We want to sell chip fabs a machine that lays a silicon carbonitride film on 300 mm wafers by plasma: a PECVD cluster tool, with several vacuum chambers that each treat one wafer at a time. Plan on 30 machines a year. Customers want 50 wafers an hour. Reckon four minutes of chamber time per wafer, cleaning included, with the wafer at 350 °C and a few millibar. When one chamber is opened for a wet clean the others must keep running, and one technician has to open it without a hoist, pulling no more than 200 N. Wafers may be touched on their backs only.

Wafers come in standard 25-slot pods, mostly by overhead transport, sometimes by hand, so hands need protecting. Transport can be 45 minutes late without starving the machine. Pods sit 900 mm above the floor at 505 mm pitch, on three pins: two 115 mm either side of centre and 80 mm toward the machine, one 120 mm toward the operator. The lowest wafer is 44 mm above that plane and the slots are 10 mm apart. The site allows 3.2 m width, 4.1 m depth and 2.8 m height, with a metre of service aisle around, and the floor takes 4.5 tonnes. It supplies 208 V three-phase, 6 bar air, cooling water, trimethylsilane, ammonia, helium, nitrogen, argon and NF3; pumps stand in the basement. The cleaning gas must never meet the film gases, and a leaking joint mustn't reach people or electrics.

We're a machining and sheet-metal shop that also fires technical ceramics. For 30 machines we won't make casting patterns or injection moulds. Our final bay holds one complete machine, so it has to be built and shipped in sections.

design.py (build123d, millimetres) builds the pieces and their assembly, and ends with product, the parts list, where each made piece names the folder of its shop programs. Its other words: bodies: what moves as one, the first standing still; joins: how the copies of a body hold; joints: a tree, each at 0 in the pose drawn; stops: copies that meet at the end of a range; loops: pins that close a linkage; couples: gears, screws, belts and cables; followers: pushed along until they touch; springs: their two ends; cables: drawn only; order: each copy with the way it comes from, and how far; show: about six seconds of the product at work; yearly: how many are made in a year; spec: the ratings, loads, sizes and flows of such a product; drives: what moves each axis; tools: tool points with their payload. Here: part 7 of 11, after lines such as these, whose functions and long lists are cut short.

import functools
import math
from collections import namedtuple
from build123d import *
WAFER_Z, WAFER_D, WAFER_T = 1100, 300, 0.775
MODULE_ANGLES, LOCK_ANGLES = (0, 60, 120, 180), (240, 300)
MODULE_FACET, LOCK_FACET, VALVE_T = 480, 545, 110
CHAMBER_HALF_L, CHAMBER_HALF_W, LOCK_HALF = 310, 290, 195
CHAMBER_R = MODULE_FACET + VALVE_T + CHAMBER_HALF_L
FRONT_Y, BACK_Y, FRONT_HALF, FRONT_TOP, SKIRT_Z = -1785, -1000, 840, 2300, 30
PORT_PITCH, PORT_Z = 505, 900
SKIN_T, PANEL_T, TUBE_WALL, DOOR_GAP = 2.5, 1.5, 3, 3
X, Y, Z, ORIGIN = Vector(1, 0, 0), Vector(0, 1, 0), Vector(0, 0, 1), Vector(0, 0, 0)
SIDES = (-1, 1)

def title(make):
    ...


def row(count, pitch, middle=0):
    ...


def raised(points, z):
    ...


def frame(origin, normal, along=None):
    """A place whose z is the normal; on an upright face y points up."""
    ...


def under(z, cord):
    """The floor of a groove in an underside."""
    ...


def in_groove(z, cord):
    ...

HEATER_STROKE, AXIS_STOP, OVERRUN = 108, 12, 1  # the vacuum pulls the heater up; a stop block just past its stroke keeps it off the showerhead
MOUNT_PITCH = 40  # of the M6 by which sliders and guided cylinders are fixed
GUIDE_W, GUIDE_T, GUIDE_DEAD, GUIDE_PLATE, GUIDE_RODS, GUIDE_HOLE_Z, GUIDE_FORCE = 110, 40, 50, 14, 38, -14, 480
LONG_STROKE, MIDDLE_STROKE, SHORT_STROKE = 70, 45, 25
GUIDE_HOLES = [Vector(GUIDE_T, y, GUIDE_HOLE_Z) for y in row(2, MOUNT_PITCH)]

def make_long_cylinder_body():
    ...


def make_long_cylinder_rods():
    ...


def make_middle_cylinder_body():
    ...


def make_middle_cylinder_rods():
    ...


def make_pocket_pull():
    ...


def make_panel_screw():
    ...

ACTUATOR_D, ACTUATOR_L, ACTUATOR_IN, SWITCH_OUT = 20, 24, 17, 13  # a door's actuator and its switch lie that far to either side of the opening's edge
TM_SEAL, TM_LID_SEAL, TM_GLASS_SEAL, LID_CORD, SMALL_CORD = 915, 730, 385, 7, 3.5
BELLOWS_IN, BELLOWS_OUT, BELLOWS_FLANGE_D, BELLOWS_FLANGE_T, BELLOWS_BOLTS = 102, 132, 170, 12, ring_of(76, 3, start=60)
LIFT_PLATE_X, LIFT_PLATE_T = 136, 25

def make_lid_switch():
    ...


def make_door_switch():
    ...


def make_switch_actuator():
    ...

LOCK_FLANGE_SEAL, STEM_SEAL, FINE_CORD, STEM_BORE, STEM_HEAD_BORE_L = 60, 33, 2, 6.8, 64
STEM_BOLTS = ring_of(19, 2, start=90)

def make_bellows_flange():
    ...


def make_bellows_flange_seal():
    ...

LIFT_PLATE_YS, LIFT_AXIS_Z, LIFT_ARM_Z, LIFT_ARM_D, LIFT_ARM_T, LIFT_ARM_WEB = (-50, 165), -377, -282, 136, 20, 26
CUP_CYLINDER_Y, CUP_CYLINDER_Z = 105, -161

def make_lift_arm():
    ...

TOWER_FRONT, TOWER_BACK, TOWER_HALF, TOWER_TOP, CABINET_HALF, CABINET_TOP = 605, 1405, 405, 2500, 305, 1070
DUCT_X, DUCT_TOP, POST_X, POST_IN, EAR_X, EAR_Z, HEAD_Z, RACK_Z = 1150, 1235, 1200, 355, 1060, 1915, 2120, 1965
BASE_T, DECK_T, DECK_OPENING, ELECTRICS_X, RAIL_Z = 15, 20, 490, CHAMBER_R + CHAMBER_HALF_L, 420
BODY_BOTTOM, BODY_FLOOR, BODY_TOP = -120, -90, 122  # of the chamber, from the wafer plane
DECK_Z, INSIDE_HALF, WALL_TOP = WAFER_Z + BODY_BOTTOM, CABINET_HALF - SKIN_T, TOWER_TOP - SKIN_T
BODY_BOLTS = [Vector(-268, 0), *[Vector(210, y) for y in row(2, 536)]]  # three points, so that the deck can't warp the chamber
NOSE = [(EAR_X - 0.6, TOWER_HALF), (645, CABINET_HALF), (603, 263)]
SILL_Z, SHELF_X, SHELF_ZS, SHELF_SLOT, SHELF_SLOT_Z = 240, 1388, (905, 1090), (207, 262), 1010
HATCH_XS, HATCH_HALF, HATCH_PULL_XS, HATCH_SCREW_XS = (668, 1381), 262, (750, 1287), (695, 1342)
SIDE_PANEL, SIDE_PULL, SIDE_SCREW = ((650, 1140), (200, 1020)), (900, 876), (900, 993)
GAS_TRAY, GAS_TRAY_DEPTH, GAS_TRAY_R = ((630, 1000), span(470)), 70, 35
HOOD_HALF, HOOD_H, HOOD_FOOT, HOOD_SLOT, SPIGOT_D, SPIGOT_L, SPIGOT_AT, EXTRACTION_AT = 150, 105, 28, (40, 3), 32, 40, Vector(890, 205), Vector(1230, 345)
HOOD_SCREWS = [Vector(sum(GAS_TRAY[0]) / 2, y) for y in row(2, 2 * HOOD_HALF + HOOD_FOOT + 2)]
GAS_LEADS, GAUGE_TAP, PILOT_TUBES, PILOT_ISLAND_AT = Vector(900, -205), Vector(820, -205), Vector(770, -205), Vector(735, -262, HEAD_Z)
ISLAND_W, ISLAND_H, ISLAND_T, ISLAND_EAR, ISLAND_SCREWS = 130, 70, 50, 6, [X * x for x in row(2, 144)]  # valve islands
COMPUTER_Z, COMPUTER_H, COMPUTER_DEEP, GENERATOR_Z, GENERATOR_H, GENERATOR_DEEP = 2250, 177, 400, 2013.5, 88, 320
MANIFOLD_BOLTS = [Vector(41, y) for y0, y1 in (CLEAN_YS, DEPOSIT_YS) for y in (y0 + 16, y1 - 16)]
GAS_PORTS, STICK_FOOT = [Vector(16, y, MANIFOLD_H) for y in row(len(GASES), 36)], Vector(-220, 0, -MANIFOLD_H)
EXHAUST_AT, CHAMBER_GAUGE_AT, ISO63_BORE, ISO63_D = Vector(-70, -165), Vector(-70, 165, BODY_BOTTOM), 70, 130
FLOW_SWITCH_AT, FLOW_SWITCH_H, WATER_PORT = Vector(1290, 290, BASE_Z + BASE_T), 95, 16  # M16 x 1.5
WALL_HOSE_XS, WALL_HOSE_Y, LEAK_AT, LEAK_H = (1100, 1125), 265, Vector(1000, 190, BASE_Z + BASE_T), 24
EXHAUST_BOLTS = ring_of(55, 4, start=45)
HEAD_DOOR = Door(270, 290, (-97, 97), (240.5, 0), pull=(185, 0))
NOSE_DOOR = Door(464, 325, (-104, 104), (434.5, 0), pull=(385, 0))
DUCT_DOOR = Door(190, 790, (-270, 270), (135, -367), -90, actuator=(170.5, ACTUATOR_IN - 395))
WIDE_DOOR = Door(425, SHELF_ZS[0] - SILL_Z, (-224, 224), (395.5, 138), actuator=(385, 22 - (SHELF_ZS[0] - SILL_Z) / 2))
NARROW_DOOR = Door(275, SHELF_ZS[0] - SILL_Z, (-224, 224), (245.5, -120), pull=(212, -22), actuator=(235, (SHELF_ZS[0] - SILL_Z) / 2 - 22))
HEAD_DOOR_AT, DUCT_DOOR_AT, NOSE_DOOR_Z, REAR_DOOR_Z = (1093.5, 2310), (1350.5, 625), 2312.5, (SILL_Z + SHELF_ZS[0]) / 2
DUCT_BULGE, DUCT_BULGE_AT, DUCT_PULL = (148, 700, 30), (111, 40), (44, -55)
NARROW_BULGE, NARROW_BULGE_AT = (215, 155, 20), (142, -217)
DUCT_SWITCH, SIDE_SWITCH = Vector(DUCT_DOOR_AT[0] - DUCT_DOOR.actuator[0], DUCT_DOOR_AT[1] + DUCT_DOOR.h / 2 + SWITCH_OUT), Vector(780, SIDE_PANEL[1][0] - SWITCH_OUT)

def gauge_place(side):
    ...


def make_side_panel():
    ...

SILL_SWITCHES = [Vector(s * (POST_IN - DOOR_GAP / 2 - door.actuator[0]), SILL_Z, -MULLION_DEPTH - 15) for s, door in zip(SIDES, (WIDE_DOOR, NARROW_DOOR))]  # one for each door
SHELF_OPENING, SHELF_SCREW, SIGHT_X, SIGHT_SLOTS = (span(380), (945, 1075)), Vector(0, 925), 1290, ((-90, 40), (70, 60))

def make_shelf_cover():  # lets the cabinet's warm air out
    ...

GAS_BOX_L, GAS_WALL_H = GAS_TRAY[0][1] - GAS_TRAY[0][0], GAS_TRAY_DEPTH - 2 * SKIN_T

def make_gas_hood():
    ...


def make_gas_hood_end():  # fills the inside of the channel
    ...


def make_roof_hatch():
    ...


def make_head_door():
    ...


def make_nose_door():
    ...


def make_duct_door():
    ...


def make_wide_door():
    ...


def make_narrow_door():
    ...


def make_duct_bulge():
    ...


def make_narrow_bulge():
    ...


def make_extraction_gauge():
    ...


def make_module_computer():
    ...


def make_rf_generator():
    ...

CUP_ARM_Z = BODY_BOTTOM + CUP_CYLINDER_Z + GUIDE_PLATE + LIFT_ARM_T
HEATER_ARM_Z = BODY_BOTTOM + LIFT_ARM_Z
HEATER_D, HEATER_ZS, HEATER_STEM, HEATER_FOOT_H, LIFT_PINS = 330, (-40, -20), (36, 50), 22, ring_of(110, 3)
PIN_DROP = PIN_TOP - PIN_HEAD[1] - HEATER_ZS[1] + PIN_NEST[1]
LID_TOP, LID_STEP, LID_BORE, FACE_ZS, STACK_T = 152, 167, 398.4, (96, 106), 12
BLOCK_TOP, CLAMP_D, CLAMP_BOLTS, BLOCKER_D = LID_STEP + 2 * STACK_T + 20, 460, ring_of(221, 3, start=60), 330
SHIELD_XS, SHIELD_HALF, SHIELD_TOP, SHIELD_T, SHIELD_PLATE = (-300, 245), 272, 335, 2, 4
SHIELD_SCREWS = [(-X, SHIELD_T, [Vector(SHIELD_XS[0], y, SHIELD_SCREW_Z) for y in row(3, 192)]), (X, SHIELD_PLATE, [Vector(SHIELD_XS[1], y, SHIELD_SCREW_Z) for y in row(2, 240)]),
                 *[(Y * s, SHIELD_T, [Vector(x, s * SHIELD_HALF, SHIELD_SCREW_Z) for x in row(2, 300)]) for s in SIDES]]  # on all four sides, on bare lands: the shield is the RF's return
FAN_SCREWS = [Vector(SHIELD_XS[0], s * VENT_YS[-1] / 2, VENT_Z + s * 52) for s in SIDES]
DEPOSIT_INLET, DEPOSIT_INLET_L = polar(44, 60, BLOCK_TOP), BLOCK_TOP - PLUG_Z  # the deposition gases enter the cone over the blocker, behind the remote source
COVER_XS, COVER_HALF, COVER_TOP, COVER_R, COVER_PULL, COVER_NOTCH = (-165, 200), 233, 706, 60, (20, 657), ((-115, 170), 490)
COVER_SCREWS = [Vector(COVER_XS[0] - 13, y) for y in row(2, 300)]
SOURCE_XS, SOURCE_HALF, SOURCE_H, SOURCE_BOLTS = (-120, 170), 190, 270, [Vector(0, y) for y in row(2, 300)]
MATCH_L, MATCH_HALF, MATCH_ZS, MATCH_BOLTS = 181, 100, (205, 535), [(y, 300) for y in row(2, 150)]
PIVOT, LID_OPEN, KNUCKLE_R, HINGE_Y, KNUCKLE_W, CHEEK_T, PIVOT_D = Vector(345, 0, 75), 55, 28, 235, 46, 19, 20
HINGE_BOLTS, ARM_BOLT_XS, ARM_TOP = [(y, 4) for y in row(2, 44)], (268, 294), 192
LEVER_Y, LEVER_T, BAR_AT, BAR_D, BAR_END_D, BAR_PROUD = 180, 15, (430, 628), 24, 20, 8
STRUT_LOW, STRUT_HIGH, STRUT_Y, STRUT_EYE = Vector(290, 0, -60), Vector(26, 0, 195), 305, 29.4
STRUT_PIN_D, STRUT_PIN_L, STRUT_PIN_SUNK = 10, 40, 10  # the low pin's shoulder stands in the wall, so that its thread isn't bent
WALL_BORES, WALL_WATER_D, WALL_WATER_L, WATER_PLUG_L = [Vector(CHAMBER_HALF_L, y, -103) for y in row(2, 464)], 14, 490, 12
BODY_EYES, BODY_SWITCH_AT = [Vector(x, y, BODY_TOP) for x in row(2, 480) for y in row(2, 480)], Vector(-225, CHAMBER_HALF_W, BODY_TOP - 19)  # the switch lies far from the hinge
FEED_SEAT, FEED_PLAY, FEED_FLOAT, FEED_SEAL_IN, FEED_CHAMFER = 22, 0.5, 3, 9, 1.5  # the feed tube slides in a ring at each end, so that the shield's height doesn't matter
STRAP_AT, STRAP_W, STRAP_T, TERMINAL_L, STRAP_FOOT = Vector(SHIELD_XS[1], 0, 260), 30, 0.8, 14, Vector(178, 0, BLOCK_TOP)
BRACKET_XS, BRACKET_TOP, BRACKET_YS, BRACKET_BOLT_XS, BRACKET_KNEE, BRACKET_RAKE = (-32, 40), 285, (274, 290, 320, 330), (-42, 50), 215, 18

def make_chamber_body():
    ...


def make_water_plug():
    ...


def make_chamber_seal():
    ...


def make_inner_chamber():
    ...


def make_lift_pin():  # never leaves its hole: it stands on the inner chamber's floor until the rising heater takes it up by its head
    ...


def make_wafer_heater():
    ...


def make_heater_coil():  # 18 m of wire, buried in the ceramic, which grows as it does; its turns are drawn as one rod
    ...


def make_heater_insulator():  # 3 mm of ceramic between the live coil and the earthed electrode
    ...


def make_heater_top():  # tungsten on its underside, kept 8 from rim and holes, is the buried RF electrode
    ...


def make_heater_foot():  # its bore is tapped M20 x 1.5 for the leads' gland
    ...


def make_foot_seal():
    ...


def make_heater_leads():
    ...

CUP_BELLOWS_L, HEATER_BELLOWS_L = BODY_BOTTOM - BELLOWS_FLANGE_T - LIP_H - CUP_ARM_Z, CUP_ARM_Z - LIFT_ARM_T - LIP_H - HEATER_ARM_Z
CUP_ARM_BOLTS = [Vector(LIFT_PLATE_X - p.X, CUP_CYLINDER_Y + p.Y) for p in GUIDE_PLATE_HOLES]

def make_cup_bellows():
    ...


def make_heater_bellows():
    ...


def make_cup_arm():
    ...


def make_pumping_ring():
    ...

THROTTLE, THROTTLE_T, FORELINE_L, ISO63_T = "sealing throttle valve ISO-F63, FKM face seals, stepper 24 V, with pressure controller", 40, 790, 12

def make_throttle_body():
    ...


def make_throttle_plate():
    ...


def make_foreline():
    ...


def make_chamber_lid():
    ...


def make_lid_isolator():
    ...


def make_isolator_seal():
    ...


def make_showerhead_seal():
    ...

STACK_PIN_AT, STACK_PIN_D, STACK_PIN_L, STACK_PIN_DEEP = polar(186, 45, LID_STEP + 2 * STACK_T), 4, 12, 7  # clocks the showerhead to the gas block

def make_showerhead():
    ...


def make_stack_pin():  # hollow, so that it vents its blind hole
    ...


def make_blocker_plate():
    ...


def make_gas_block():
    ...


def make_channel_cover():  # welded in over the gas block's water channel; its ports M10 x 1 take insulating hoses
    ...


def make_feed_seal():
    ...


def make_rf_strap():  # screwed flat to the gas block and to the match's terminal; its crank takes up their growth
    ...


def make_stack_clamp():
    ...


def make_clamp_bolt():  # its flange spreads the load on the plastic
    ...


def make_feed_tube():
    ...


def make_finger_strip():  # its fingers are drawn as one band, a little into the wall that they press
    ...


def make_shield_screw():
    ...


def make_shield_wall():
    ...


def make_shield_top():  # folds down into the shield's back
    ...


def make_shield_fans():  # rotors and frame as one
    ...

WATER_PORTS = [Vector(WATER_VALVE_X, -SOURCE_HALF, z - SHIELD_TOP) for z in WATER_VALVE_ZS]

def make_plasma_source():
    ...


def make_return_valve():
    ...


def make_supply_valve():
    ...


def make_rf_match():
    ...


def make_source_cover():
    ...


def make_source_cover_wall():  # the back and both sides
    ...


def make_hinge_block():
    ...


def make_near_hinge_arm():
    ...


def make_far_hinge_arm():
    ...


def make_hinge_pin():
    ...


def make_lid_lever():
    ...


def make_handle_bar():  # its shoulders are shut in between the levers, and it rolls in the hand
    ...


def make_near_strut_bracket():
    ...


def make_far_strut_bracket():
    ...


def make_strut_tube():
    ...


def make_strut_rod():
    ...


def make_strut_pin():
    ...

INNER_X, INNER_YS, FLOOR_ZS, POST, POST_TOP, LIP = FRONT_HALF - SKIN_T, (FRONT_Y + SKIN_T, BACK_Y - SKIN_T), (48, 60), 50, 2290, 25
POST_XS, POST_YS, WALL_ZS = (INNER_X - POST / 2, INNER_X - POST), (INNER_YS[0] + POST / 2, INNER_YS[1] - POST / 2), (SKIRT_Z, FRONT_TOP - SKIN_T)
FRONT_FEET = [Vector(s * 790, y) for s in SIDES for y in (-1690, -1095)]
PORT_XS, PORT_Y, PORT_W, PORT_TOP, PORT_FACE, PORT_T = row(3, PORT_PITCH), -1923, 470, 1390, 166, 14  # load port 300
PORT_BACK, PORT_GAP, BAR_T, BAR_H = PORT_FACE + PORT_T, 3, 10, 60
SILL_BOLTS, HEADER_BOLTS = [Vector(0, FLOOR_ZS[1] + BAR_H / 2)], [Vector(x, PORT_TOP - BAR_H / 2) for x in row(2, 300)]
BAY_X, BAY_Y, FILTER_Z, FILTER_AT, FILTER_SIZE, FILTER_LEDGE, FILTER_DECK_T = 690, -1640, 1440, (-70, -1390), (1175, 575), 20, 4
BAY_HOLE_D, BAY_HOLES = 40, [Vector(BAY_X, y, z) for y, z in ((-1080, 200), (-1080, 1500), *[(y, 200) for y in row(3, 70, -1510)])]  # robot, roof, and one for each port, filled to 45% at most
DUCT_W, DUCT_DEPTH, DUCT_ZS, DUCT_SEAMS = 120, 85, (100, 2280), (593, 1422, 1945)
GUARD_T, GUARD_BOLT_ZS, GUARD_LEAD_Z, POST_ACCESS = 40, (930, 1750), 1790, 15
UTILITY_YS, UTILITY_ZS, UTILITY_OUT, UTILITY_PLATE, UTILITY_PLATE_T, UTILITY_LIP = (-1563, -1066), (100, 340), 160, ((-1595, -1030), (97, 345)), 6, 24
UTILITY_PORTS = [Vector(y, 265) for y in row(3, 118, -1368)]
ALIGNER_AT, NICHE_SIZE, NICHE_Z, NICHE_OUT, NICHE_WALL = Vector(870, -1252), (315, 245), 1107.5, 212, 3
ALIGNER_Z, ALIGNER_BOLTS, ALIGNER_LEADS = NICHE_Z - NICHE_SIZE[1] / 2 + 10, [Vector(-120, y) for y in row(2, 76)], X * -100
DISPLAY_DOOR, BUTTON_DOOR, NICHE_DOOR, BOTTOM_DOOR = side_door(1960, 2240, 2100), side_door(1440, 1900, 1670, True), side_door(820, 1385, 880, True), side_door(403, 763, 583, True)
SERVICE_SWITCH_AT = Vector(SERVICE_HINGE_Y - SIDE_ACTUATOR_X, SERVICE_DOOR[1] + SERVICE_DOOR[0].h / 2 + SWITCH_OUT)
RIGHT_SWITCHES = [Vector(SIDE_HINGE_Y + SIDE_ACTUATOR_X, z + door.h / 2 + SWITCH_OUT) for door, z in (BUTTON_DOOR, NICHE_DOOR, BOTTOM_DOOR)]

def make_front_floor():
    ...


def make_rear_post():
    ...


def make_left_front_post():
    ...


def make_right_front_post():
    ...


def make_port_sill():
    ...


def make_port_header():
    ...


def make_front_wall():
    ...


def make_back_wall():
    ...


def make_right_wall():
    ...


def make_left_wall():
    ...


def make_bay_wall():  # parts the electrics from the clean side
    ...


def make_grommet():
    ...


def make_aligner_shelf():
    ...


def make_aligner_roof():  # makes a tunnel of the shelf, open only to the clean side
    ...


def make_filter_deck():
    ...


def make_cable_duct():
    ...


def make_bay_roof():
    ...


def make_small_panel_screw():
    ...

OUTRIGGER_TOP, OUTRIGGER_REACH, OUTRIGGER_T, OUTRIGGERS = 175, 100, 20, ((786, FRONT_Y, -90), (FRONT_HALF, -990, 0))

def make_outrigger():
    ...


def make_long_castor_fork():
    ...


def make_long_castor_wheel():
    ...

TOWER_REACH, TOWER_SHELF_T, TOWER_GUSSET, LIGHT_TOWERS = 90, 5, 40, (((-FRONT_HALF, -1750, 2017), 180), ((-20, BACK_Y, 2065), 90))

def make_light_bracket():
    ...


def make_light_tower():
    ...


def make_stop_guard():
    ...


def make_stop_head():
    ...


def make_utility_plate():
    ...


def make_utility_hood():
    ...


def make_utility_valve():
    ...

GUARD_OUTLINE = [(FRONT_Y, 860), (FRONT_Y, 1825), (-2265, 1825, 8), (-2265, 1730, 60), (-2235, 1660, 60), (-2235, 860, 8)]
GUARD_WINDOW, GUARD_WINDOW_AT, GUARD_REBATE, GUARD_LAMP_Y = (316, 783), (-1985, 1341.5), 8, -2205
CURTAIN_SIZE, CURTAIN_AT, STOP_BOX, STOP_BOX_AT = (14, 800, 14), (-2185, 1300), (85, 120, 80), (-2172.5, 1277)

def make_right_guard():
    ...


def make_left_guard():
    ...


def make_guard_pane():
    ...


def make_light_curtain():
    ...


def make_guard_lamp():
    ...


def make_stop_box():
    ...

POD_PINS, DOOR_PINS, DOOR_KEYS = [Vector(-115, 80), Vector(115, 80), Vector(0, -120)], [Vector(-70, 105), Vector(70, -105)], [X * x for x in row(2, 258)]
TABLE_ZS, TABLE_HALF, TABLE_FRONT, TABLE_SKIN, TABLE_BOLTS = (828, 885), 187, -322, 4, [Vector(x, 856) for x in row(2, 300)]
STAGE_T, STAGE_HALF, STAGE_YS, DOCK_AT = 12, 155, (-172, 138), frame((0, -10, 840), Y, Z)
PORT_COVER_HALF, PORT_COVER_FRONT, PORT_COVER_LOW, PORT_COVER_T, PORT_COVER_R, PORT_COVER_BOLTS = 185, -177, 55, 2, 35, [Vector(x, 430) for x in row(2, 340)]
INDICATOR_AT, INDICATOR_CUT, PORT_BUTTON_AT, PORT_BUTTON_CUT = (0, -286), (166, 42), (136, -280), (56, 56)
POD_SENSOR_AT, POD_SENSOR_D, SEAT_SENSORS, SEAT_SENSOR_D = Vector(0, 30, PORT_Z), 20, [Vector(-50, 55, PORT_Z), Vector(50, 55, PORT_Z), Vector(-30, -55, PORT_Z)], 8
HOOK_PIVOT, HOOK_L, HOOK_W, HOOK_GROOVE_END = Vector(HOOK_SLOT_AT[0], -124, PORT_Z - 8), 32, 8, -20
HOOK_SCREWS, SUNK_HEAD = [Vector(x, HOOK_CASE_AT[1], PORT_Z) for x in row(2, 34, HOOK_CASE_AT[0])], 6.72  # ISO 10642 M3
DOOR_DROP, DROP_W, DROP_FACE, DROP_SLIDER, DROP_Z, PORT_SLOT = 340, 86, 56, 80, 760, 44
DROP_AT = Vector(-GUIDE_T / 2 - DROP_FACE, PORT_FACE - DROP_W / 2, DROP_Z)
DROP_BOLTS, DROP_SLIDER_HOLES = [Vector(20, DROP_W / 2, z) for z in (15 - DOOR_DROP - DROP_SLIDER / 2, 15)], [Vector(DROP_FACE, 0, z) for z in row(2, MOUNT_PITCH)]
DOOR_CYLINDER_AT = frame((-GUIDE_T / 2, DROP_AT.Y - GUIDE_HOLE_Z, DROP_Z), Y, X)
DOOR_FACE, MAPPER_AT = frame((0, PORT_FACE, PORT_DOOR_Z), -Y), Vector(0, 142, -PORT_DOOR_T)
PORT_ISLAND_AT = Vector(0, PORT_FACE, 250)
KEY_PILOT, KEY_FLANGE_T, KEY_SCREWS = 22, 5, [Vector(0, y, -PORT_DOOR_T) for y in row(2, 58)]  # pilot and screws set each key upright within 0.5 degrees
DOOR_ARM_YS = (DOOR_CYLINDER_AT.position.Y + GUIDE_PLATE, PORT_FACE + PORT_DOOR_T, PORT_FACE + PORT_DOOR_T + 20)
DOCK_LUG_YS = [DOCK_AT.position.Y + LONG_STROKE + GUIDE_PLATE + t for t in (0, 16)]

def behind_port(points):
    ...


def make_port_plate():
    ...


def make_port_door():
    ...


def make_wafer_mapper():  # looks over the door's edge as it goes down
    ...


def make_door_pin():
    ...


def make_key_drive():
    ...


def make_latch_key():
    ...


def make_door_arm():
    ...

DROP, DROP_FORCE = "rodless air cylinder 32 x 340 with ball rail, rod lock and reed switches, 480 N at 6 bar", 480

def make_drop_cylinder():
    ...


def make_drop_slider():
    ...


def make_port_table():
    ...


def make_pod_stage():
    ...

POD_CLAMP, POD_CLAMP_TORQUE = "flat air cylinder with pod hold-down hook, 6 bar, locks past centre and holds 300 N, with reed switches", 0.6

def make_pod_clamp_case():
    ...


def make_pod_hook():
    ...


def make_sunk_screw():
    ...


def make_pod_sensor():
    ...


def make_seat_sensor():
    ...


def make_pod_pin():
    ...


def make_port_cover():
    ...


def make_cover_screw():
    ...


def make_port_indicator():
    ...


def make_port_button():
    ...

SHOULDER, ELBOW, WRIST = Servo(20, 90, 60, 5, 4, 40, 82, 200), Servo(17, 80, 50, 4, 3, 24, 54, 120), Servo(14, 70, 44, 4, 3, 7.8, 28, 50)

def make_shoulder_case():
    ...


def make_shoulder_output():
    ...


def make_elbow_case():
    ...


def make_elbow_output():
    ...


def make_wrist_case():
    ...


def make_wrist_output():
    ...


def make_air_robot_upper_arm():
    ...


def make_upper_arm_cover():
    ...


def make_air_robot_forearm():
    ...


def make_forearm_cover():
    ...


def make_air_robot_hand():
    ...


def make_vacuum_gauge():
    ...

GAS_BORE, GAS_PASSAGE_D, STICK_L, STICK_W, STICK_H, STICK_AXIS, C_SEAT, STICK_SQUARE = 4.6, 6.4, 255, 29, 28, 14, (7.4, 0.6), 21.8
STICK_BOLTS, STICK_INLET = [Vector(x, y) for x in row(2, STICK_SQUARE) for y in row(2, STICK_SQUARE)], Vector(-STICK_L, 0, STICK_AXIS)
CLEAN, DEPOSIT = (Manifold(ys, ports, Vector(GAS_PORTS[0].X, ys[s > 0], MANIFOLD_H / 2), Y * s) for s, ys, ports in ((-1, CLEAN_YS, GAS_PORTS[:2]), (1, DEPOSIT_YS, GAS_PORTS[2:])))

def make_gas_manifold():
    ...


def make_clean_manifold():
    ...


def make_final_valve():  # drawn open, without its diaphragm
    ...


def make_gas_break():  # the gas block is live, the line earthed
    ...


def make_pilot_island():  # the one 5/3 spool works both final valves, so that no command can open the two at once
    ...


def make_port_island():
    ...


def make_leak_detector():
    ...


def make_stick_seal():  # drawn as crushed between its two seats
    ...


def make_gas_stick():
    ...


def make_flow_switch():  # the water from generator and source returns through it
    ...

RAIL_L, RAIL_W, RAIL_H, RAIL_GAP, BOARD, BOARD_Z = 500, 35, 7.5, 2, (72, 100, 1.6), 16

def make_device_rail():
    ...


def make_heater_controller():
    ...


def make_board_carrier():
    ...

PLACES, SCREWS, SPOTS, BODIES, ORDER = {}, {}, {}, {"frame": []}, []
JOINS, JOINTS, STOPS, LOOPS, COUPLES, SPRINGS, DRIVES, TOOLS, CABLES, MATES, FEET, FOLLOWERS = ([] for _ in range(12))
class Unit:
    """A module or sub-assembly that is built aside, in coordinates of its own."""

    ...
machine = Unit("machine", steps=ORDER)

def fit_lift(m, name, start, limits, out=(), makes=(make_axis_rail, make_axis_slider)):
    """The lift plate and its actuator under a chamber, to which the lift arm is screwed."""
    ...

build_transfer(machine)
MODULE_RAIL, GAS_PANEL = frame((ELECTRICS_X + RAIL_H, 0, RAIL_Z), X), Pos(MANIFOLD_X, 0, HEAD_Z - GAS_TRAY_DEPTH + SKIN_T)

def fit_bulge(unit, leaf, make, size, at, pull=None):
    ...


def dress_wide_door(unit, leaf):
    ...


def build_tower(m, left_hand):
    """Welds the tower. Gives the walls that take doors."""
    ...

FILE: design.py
def close_tower(m, walls, left_hand):
    pilots, to_hatch = m.view(Pos(PILOT_ISLAND_AT)), [Z * 70, Y * 200, X * 120, Z * 400]
    pilots.fit(make_pilot_island, Location(), to_hatch)
    pilots.screws(4, 10, raised(ISLAND_SCREWS, ISLAND_EAR), Z, then=to_hatch)
    gas = m.view(GAS_PANEL)
    for make, manifold, way in ((make_gas_manifold, DEPOSIT, [Y * -70, Z * 600]), (make_clean_manifold, CLEAN, [X * -70, Y * 70, Z * 600])):
        own = gas.aside(title(make).lower())
        own.fit(make_final_valve, frame(manifold.outlet, manifold.way), manifold.way, 20, weld=own.fit(make))
        gas.put(own, way)
    gas.screws(6, 12, raised(MANIFOLD_BOLTS, -SKIN_T), -Z)
    gas.step([gas.copy(make_stick_seal, Pos(p - Z * C_SEAT[1])) for p in GAS_PORTS], Z, 600)
    gas.step([gas.copy(make_gas_stick, Pos(p)) for p in GAS_PORTS], [Z * 200, X * 30, Z * 400])
    gas.screws(4, 35, [port + p + Z * STICK_H for port in GAS_PORTS for p in STICK_BOLTS], Z, then=[Z * 500])
    gas.screws(5, 12, raised([port + STICK_FOOT for port in GAS_PORTS], -SKIN_T), -Z)
    own = m.aside("gas hood", Pos(sum(GAS_TRAY[0]) / 2, 0, HEAD_Z + HOOD_H))
    hood = own.fit(make_gas_hood)
    for s in SIDES:
        own.fit(make_gas_hood_end, frame(X * s * GAS_BOX_L / 2, X * s) * Rot(Z=180), X * s, 20, weld=hood)
    m.put(own, [Z * 225, X * 90, Z * 400])
    m.fit(make_leak_detector, Pos(LEAK_AT), [Z * 120, Y * -800])
    m.step([m.copy(make_small_panel_screw, Pos(p + Z * (HEAD_Z + PANEL_T))) for p in HOOD_SCREWS], Z, 500)
    m.fit(make_flow_switch, Pos(FLOW_SWITCH_AT), [Z * 160, X * 400])
    SPOTS[m.name] = m.view(MODULE_RAIL).devices(walls["rail"], make_board_carrier, make_heater_controller)
    back = m.view(frame(X * TOWER_BACK, X))
    for make, z in ((make_module_computer, COMPUTER_Z), (make_rf_generator, GENERATOR_Z)):
        back.fit(make, Pos(Y=z), Z, 450)
    for p in SILL_SWITCHES:
        back.fit(make_door_switch, frame(p, Y), [Y * 10, Z * 300])
    m.fit(make_door_switch, frame((DUCT_SWITCH.X, SKIN_T - TOWER_HALF, DUCT_SWITCH.Y), Y), [Y * 5, Z * -300, Y * -300])
    m.fit(make_door_switch, frame((SIDE_SWITCH.X, -INSIDE_HALF, SIDE_SWITCH.Y), Y), [Y * 5, Z * 60, Y * -300])
    cover = m.view(frame(X * (SHELF_X + PANEL_T), X))
    cover.fit(make_shelf_cover, Location(), Z, 60)
    cover.fit(make_small_panel_screw, Pos(SHELF_SCREW), Z, 20)
    back.door("wide door", make_wide_door, WIDE_DOOR, Pos(DOOR_GAP / 2 - POST_IN, REAR_DOOR_Z), walls[-1], dress=dress_wide_door)
    back.door("narrow door", make_narrow_door, NARROW_DOOR, Pos(POST_IN - DOOR_GAP / 2, REAR_DOOR_Z) * Rot(Z=180), walls[1], dress=lambda unit, leaf: fit_bulge(unit, leaf, make_narrow_bulge, NARROW_BULGE, NARROW_BULGE_AT))
    m.view(frame(Y * -TOWER_HALF, -Y)).door("duct door", make_duct_door, DUCT_DOOR, Pos(DUCT_DOOR_AT) * Rot(Z=180), walls[-1],
                                            dress=lambda unit, leaf: fit_bulge(unit, leaf, make_duct_bulge, DUCT_BULGE, DUCT_BULGE_AT, DUCT_PULL))
    s = 1 if left_hand else -1
    m.view(frame(Y * s * TOWER_HALF, Y * s)).door("head door", make_head_door, HEAD_DOOR, Pos(-s * HEAD_DOOR_AT[0], HEAD_DOOR_AT[1]) * Rot(Z=90 + 90 * s), walls[s])
    m.view(gauge_place(s)).fit(make_extraction_gauge, Location(), Z, 60, snap=walls["nose"])
    face = m.view(frame((SIDE_PULL[0], -CABINET_HALF - PANEL_T, 0), -Y))
    own = face.aside("side panel")
    panel = own.fit(make_side_panel)
    own.fit(make_switch_actuator, frame((SIDE_SWITCH.X - SIDE_PULL[0], SIDE_PANEL[1][0] + ACTUATOR_IN, -PANEL_T), -Z), -Z, 40, glue=panel)
    face.put(own, Z, 60)
    face.fit(make_pocket_pull, Pos(Y=SIDE_PULL[1]) * Rot(Z=90), Z, 60, snap=panel)
    face.fit(make_panel_screw, Pos(Y=SIDE_SCREW[1]), Z, 20)
    nose = m.view(frame((NOSE[2][0], 0, NOSE_DOOR_Z), -X) * Rot(Z=0 if left_hand else 180))
    nose.door("nose door", make_nose_door, NOSE_DOOR, Pos(X=(DOOR_GAP - NOSE_DOOR.w) / 2), walls["nose"])
    roof = m.view(Pos(Z=TOWER_TOP + PANEL_T))
    hatch = roof.fit(make_roof_hatch, Pos(X=CHAMBER_R))
    for pull, screw in zip(HATCH_PULL_XS, HATCH_SCREW_XS):
        roof.fit(make_pocket_pull, Pos(X=pull), Z, 60, snap=hatch)
        roof.fit(make_panel_screw, Pos(X=screw), Z, 20)


def build_chamber(m, name):
    """The chamber slides onto the deck from the front; its lifts go in through the cabinet's near side."""
    cup, heater, throttle = name + " inner chamber", name + " heater", name + " throttle"
    front, near, under_the_lift = X * -900, Y * -800, Z * -450
    own = m.aside("body")
    body = own.fit(make_chamber_body)
    for p in WALL_BORES:
        own.fit(make_water_plug, frame(p, X), X, 20, weld=body)
    m.put(own, [Z * 5, front])
    for p in raised(BODY_BOLTS, BODY_BOTTOM - DECK_T):
        m.screws(10, 40, [p], -Z, then=[Z * -20, X * -math.copysign(60, p.X), near])
    stack = m.aside("bellows")
    stack.fit(make_lift_arm, Pos(Z=HEATER_ARM_Z), body=heater)
    inner = stack.bellows(make_heater_bellows, Pos(Z=HEATER_ARM_Z), HEATER_BELLOWS_L, (heater, cup))
    arm = stack.fit(make_cup_arm, Pos(Z=CUP_ARM_Z), body=cup, weld=inner)
    outer = stack.bellows(make_cup_bellows, Pos(Z=CUP_ARM_Z), CUP_BELLOWS_L, (cup, "frame"))
    stack.fit(make_bellows_flange, Pos(Z=BODY_BOTTOM), weld=outer)
    stack.fit(make_bellows_flange_seal, in_groove(BODY_BOTTOM, SMALL_CORD))
    m.put(stack, [Z * -200, near])
    for p in raised(BELLOWS_BOLTS, BODY_BOTTOM - BELLOWS_FLANGE_T):
        m.screws(6, 25, [p], -Z, then=[Z * -40, X * math.copysign(60, p.X), near])
    below = m.view(Pos(Z=BODY_BOTTOM))
    fit_lift(below, heater, 0, (0, HEATER_STROKE), [Z * -120, X * 500])
    place = Pos(LIFT_PLATE_X, CUP_CYLINDER_Y, CUP_CYLINDER_Z) * Rot(Z=180)
    below.cylinder(cup, (make_long_cylinder_body, make_long_cylinder_rods), place, LONG_STROKE, [X * -3, under_the_lift, near], after={heater: LONG_STROKE + 20})
    below.view(place).screws(6, 55, GUIDE_HOLES, X, then=[under_the_lift, -near])
    m.screws(6, 30, raised(CUP_ARM_BOLTS, CUP_ARM_Z), Z, cup, [near])
    liner = m.fit(make_inner_chamber, Location(), [Z * 400, front], body=cup, rests=arm)
    pedestal = m.aside("heater", body=heater)
    grooved = pedestal.fit(make_wafer_heater)
    pedestal.fit(make_heater_coil, travel=20)
    insulator = pedestal.fit(make_heater_insulator, travel=20, glue=grooved)
    plate = pedestal.fit(make_heater_top, travel=20, glue=insulator)
    pedestal.fit(make_heater_foot, Pos(Z=HEATER_ARM_Z), -Z, braze=grooved)
    wired = m.aside("wired heater", body=heater)
    wired.put(pedestal)
    wired.fit(make_heater_leads, Pos(Z=HEATER_ARM_Z), -Z, 400)
    wired.fit(make_foot_seal, in_groove(under(HEATER_ARM_Z, FINE_CORD), FINE_CORD), -Z)
    m.put(wired, [Z * 600, front])
    m.screws(6, 30, raised(STEM_BOLTS, HEATER_ARM_Z - LIFT_ARM_T), -Z, heater, [Z * -20, near])
    for k, p in enumerate(LIFT_PINS):
        pin = m.fit(make_lift_pin, Pos(p), body=(own := f"{name} lift pin {k + 1}"))
        m.joint(own, "slide", heater, p + Z * sum(HEATER_ZS) / 2, Z, (-PIN_DROP, 0), [(pin, plate)], lifts_off=True)
        FOLLOWERS.append({"joint": own, "between": [pin, liner], "toward": -1})
    m.fit(make_pumping_ring, way=[Z * 100, front], rests=body)
    m.fit(make_chamber_seal, in_groove(BODY_TOP, LID_CORD), [Z * 30, front])
    m.fitting(make_vacuum_gauge, frame(CHAMBER_GAUGE_AT, -Z), [under_the_lift, near])
    exhaust = m.view(Pos(EXHAUST_AT + Z * (BODY_BOTTOM - THROTTLE_T / 2)))
    exhaust.step(valve := [exhaust.copy(make_throttle_body), exhaust.copy(make_throttle_plate, body=throttle)], [Z * -100, near])
    exhaust.joint(throttle, "hinge", "frame", ORIGIN, X, (0, 90))
    m.drive(throttle, valve, 2.5, 180)
    foreline = exhaust.fit(make_foreline, Pos(Z=-THROTTLE_T / 2), -Z, 900)
    exhaust.screws(8, 70, raised(EXHAUST_BOLTS, -THROTTLE_T / 2 - ISO63_T), -Z)
    TOOLS.append({"on": plate, "at": m.at(Z * HEATER_ZS[1]), "payload_kg": 0.13})
    return body, plate, foreline


def build_lid(m):
    lid = m.fit(make_chamber_lid)
    m.fit(make_finger_strip, travel=30, glue=lid)
    m.fit(make_isolator_seal, in_groove(LID_STEP, SMALL_CORD))
    m.fit(make_lid_isolator)
    m.fit(make_showerhead_seal, in_groove(under(LID_STEP + STACK_T, SMALL_CORD), SMALL_CORD))
    shower = m.fit(make_showerhead)
    m.fit(make_stack_pin, Pos(STACK_PIN_AT - Z * STACK_PIN_L / 2), travel=20, press=shower)
    m.fit(make_showerhead_seal, in_groove(LID_STEP + 2 * STACK_T, SMALL_CORD))
    m.fit(make_blocker_plate)
    own = m.aside("gas block")
    gas_block = own.fit(make_gas_block)
    own.fit(make_channel_cover, weld=gas_block)
    m.put(own)
    m.fit(make_stack_clamp)
    m.fitting(make_gas_break, Pos(DEPOSIT_INLET))
    m.step([m.copy(make_clamp_bolt, Pos(p)) for p in raised(CLAMP_BOLTS, BLOCK_TOP + STACK_T)], Z, 72)
    m.fit(make_feed_seal, Pos(Z=BLOCK_TOP - FEED_SEAL_IN))
    m.fit(make_feed_tube, Pos(Z=BLOCK_TOP - FEED_SEAT), rests=gas_block)
    shield = m.aside("shield")
    wall = shield.fit(make_shield_wall)
    shield.fit(make_shield_top, Pos(Z=SHIELD_TOP), weld=wall)
    shield.fit(make_plasma_source, Pos(Z=SHIELD_TOP))
    shield.fit(make_feed_seal, Pos(Z=SHIELD_TOP + FEED_SEAL_IN), -Z)
    shield.fit(make_shield_fans, way=[X * 5, Z * -200])
    shield.screws(4, 10, FAN_SCREWS, -X)
    shield.screws(8, 16, raised(SOURCE_BOLTS, SHIELD_TOP - SHIELD_PLATE), -Z)
    for make, port in zip((make_return_valve, make_supply_valve), WATER_PORTS):
        shield.fit(make, frame(port + Z * SHIELD_TOP, -Y), -Y, 60)
    shield.fit(make_rf_match, Pos(X=SHIELD_XS[1]), X)
    shield.screws(8, 16, [(SHIELD_XS[1] - SHIELD_PLATE, y, z) for y, z in MATCH_BOLTS], -X)
    shield.fit(make_rf_strap, way=-X, travel=60)
    shield.screws(6, 12, [STRAP_AT - X * (TERMINAL_L + STRAP_T)], -X)
    m.put(shield)
    for out, _, points in SHIELD_SCREWS:
        if out == X:
            m.screws(5, 12, points, out)
        else:
            m.step([m.copy(make_shield_screw, frame(p, out)) for p in points], out, 16)
    m.screws(6, 12, [STRAP_FOOT + Z * STRAP_T], Z, then=[Z * 450])
    cover = m.aside("cover", Pos(Z=SHIELD_TOP))
    wall = cover.fit(make_source_cover_wall)
    cover.fit(make_source_cover, way=[X * -5, Z * 400], weld=wall)
    for s in SIDES:
        cover.fit(make_pocket_pull, frame((COVER_PULL[0], s * COVER_HALF, COVER_PULL[1] - SHIELD_TOP), Y * s) * Rot(Z=90), Y * s, 60, snap=wall)
    m.put(cover, Z, 400)
    m.screws(5, 8, raised(COVER_SCREWS, SHIELD_TOP + PANEL_T), Z)
    arms = []
    for s, side, arm in zip(SIDES, ("near", "far"), (make_near_hinge_arm, make_far_hinge_arm)):
        own = m.aside(side + " arm")
        arms.append(own.fit(arm, Pos(Y=s * HINGE_Y)))
        own.fit(make_lid_lever, Pos(Y=s * LEVER_Y), Y * -s, weld=arms[-1])
        if s > 0:
            m.fit(make_handle_bar, frame((BAR_AT[0], 0, BAR_AT[1]), Y), [Y * 30, X * 300])
        m.put(own, [Y * s * 30, Z * 300])
        m.screws(10, 60, [(x, s * HINGE_Y, ARM_TOP) for x in ARM_BOLT_XS], Z)
    return lid, arms


def hang_lid(m, name, body):
    own = m.aside("lid", body=name)
    lid, arms = build_lid(own)
    blocks = []
    for s in SIDES:
        blocks.append(m.fit(make_hinge_block, Pos(Y=s * HINGE_Y), X))
        m.screws(10, 45, [(CHAMBER_HALF_L + 25, s * HINGE_Y + y, z) for y, z in HINGE_BOLTS], X)
    m.put(own, [Z * 100, X * -1100])
    run = STRUT_LOW - STRUT_HIGH
    for s, side, hinge, bracket in zip(SIDES, ("near", "far"), blocks, (make_near_strut_bracket, make_far_strut_bracket)):
        m.fit(make_hinge_pin, frame(PIVOT + Y * s * HINGE_Y, Y), [Y * -s * 100, X * 300], press=hinge)
        tube, rod, shift = f"{name} {side} strut", f"{name} {side} strut rod", Y * s * STRUT_Y
        m.step([m.copy(make_strut_tube, frame(STRUT_HIGH + shift, Y, run), tube), m.copy(make_strut_rod, frame(STRUT_LOW + shift, Y, -run), rod)], [Z * 150, X * -700])
        m.fit(make_strut_pin, frame(STRUT_LOW + Y * s * (CHAMBER_HALF_W + STRUT_PIN_L - STRUT_PIN_SUNK), Y * s), [Y * s * 56, Z * -250, X * 130, Y * s * -120, X * 400])
        m.fit(bracket, way=[Z * 170, Y * s * 200], body=name)
        m.screws(6, 25, [(x, s * sum(BRACKET_YS[:2]) / 2, LID_TOP + 12) for x in BRACKET_BOLT_XS], Z, name, [Z * 130, Y * s * 300])
        m.fit(make_strut_pin, frame(STRUT_HIGH + Y * s * BRACKET_YS[3], Y * s), Y * s, 60, name)
        m.joint(rod, "hinge", "frame", STRUT_LOW + shift, Y)
        m.joint(tube, "slide", rod, STRUT_HIGH + run / 2 + shift, -run.normalized())
        LOOPS.append({"between": [tube, name], "at": m.at(STRUT_HIGH + shift), "axis": m.way(Y)})
    m.fit(make_lid_switch, frame(BODY_SWITCH_AT, Y), Y, 200)
    m.fit(make_switch_actuator, frame((BODY_SWITCH_AT.X, CHAMBER_HALF_W, (BODY_TOP + LID_TOP) / 2), Y), Y, 200, name, glue=lid)
    m.joint(name, "hinge", "frame", PIVOT + Y * HINGE_Y, Y, (0, LID_OPEN), [(lid, body), (arms[1], blocks[1])])


def build_module(name, angle):
    m = Unit(name, Rot(Z=angle))
    walls = build_tower(m, angle == MODULE_ANGLES[-1])
    chamber = m.view(Pos(CHAMBER_R, 0, WAFER_Z))
    body, heater, foreline = build_chamber(chamber, name)
    hang_lid(chamber, name + " lid", body)
    close_tower(m, walls, angle == MODULE_ANGLES[-1])
    if not angle:
        MATES.extend([[heater, "wafer pocket 300", chamber.at(Z * HEATER_ZS[1]), [0, 0, 1]], [foreline, "ISO-K63 flange", chamber.at(EXHAUST_AT + Z * (BODY_BOTTOM - THROTTLE_T - FORELINE_L)), [0, 0, -1]]])
    dock = machine.view(Rot(Z=angle))
    dock.put(m, X, 600)
    dock.view(Pos(MODULE_FACET, 0, WAFER_Z)).valve_screws(True)


for k, angle in enumerate(MODULE_ANGLES):
    build_module(f"module {k + 1}", angle)

# ---------------------------------------------------------------- Front end
FRONT_RAIL = frame((BAY_X + SKIN_T + RAIL_H, -1320, BOTTOM_DOOR[1]), X)

def build_cabinet(m):
    """Welds the cabinet. Gives its walls by side."""
    floor, walls, posts = m.fit(make_front_floor), {}, {}
    for s, front_post in zip(SIDES, (make_left_front_post, make_right_front_post)):
        posts[s] = [m.fit(make, Pos(s * x, y, FLOOR_ZS[1]), weld=floor) for make, x, y in zip((front_post, make_rear_post), POST_XS, POST_YS)]
    fronts, rears = zip(*posts.values())
    for make in (make_port_sill, make_port_header):
        m.fit(make, frame(Y * (PORT_Y + PORT_BACK), -Y), -Y, weld=fronts)
    walls["bay"] = m.fit(make_bay_wall, way=Z, travel=2300, weld=floor)
    for p in BAY_HOLES:
        m.fit(make_grommet, frame(p, -X), [X * -30, Z * 2300], snap=walls["bay"])
    walls["rail"] = m.fit(make_device_rail, FRONT_RAIL, X, weld=walls["bay"])
    shelf = m.fit(make_aligner_shelf, Pos(ALIGNER_AT + Z * ALIGNER_Z), X, weld=walls["bay"])
    m.fit(make_aligner_roof, Pos(ALIGNER_AT + Z * (NICHE_Z + NICHE_SIZE[1] / 2 + SKIN_T)), X, weld=[shelf, walls["bay"]])
    walls["deck"] = m.fit(make_filter_deck, Pos(Z=FILTER_Z), Z, 900, weld=[walls["bay"], *fronts, rears[0]])  # and to all four walls: its whole edge is seam-welded
    walls["front"] = m.fit(make_front_wall, frame(Y * FRONT_Y, -Y), -Y, weld=[*fronts, walls["deck"]])
    walls["back"] = m.fit(make_back_wall, frame(Y * BACK_Y, Y), Y, weld=[floor, *rears, walls["deck"]])
    for s, make in zip(SIDES, (make_left_wall, make_right_wall)):
        walls[s] = m.fit(make, frame(X * s * FRONT_HALF, X * s), X * s, weld=[floor, posts[s][0], walls["back"], walls["deck"]])
        m.fit(make_cable_duct, Pos(s * (FRONT_HALF - DUCT_W / 2), BACK_Y), Y, weld=walls["back"])
        for (x, y, turn), wall in zip(OUTRIGGERS, (walls["front"], walls[s])):
            own = m.view(Pos(s * x, y) * Rot(Z=90 + s * (turn - 90)))
            own.fit(make_outrigger, Pos(Z=OUTRIGGER_TOP), X, weld=wall)
            own.castor(Pos(X=OUTRIGGER_REACH) * Rot(Z=180 if turn else -90 * s), (make_long_castor_fork, make_long_castor_wheel))
    walls["roof"] = m.fit(make_bay_roof, Pos(Z=FRONT_TOP), weld=[walls["front"], walls["back"]])
    right = m.view(frame(X * (FRONT_HALF + UTILITY_PLATE_T), X))
    plate = right.fit(make_utility_plate, weld=walls[1])
    walls["hood"] = m.fit(make_utility_hood, Pos(FRONT_HALF, 0, UTILITY_ZS[1]), X, weld=plate)
    for p in UTILITY_PORTS:
        right.fit(make_utility_valve, Pos(p) * Rot(Z=180))
    for (at, turn), wall in zip(LIGHT_TOWERS, (walls[-1], walls["back"])):
        own = m.view(Pos(at) * Rot(Z=turn))
        own.fit(make_light_bracket, way=X, weld=wall)
        own.fit(make_light_tower, Pos(X=TOWER_REACH), Z, 400)
    for s, p in ((-1, SERVICE_SWITCH_AT), *[(1, p) for p in RIGHT_SWITCHES]):
        m.fit(make_door_switch, frame((s * INNER_X, p.X, p.Y), X * -s), [X * -s * 10, Z * -60, X * s * 400])
    for p in FRONT_FEET:
        m.foot(p)
    return walls


def fit_stop(unit, place, wall):
    own = unit.view(place)
    own.step(parts := [own.copy(make_stop_guard), own.copy(make_stop_head)], Z, 80)
    own.join(parts[0], snap=wall)


def fit_guards(m):
    for s, make in zip(SIDES, (make_left_guard, make_right_guard)):
        own = m.aside("left guard" if s < 0 else "right guard", frame(X * s * FRONT_HALF, X * s))
        guard = own.fit(make)
        own.fit(make_guard_pane, Pos(s * GUARD_WINDOW_AT[0], GUARD_WINDOW_AT[1]), glue=guard)
        own.fit(make_light_curtain, Pos(s * CURTAIN_AT[0], CURTAIN_AT[1], -GUARD_T), -Z, glue=guard)
        own.fit(make_guard_lamp, frame((s * GUARD_LAMP_Y, GUARD_OUTLINE[1][1], -GUARD_T / 2), Y), Y)
        if s > 0:
            box = own.fit(make_stop_box, Pos(STOP_BOX_AT))
            fit_stop(own, Pos(STOP_BOX_AT) * frame((-STOP_BOX[0] / 2, 0, STOP_BOX[2] / 2), -X), box)
        m.put(own, -Y)
        m.screws(8, 25, [(s * (FRONT_HALF - GUARD_T / 2), POST_YS[0] - POST / 2 + TUBE_WALL, z) for z in GUARD_BOLT_ZS], Y, then=[Y * POST, X * s * (PORT_PITCH - FRONT_HALF), Y * -900])


def build_port(m, name, x):
    dock, drop, door = name + " dock", name + " door drop", name + " door"
    port = m.aside(name, Pos(x, PORT_Y))
    port.fit(make_port_plate)
    own = port.view(Pos(DROP_AT))
    own.step(parts := [own.copy(make_drop_cylinder), own.copy(make_drop_slider, body=drop)], -Y)
    own.joint(drop, "slide", "frame", X * DROP_FACE / 2, Z, (-DOOR_DROP, 0), after={door: MIDDLE_STROKE})
    own.drive(drop, parts, DROP_FORCE, 250, brake=True)
    own.screws(8, 25, [p + Y * PORT_T for p in DROP_BOLTS], Y)
    port.view(body=drop).cylinder(door, (make_middle_cylinder_body, make_middle_cylinder_rods), DOOR_CYLINDER_AT, MIDDLE_STROKE, [X * 60, Y * -300])
    port.view(DOOR_CYLINDER_AT, drop).screws(6, 50, GUIDE_HOLES, X)
    leaf = port.aside("door", body=door)
    face = leaf.view(DOOR_FACE)
    plate = face.fit(make_port_door)
    leaf.fit(make_door_arm, way=Y, weld=plate)
    for p in DOOR_PINS:
        face.fit(make_door_pin, Pos(p), glue=plate)
    for side, p in zip(("left", "right"), DOOR_KEYS):
        face.step(parts := [face.copy(make_key_drive, Pos(p)), face.copy(make_latch_key, Pos(p), key := f"{name} {side} key")], -Z, 100)
        face.screws(4, 12, [p + q - Z * KEY_FLANGE_T for q in KEY_SCREWS], -Z)
        face.joint(key, "hinge", door, p, Z, (0, 90))
        face.drive(key, parts, 0.9, 180)
    face.fit(make_wafer_mapper, Pos(MAPPER_AT), -Z, 60)
    port.put(leaf, Y)
    port.screws(6, 30, [(0, DOOR_ARM_YS[0] + 20, z) for z in row(2, MOUNT_PITCH, DROP_Z)], Y, door, [Y * 100])
    table = port.aside("table")
    top = table.fit(make_port_table)
    table.cylinder(dock, (make_long_cylinder_body, make_long_cylinder_rods), DOCK_AT, LONG_STROKE, Z, out=True)
    table.view(DOCK_AT).screws(6, 50, GUIDE_HOLES, X)
    own = table.aside("stage", body=dock)
    stage = own.fit(make_pod_stage)
    own.step(parts := [own.copy(make_pod_clamp_case), own.copy(make_pod_hook, body=(hook := name + " clamp"))], -Z, 30)
    own.step([own.copy(make_sunk_screw, Pos(p)) for p in HOOK_SCREWS], Z, 10)
    own.joint(hook, "hinge", dock, HOOK_PIVOT, -X, (0, 90))
    own.drive(hook, parts, POD_CLAMP_TORQUE, 180, brake=True)
    for make, p in ((make_pod_sensor, POD_SENSOR_AT), *[(make_seat_sensor, p) for p in SEAT_SENSORS]):
        own.fit(make, Pos(p), -Z, 30, glue=stage)
    table.put(own)
    table.screws(6, 25, [(x, DOCK_LUG_YS[1], DOCK_AT.position.Z + GUIDE_T / 2) for x in row(2, MOUNT_PITCH)], Y, dock, [Y * 100])
    for p in POD_PINS:
        table.fit(make_pod_pin, Pos(p + Z * PORT_Z), body=dock, press=stage)
    for make, at in ((make_port_indicator, INDICATOR_AT), (make_port_button, PORT_BUTTON_AT)):
        table.fit(make, Pos(*at, TABLE_ZS[1]), snap=top)
    port.put(table, -Y)
    port.screws(8, 30, behind_port(TABLE_BOLTS), Y)
    island = port.view(frame(PORT_ISLAND_AT, -Y))
    island.fit(make_port_island)
    island.screws(4, 12, raised(ISLAND_SCREWS, ISLAND_EAR), Z)
    port.fit(make_port_cover, way=-Y, travel=400)
    port.step([port.copy(make_cover_screw, frame(p, Y)) for p in behind_port(PORT_COVER_BOLTS)], Y, 24)
    m.put(port, -Y, 600)
    for bolts, length in ((SILL_BOLTS, 20), (HEADER_BOLTS, 25)):
        m.screws(8, length, [p + Vector(x, PORT_Y + BAR_T) for p in behind_port(bolts)], Y, then=[Y * 250, Z * (700 - bolts[0].Y), X * -1700])
    TOOLS.append({"on": stage, "at": port.at(Z * PORT_Z), "payload_kg": 9})
    return stage, plate, port


AIR_LINKS = (("air shoulder", (-85, 205), SHOULDER, (make_shoulder_case, make_shoulder_output), make_air_robot_upper_arm, make_upper_arm_cover, ELBOW),
             ("air elbow", (-100, 255), ELBOW, (make_elbow_case, make_elbow_output), make_air_robot_forearm, make_forearm_cover, WRIST),
             ("air wrist", (-200, 200), WRIST, (make_wrist_case, make_wrist_output), make_air_robot_hand, None, None))
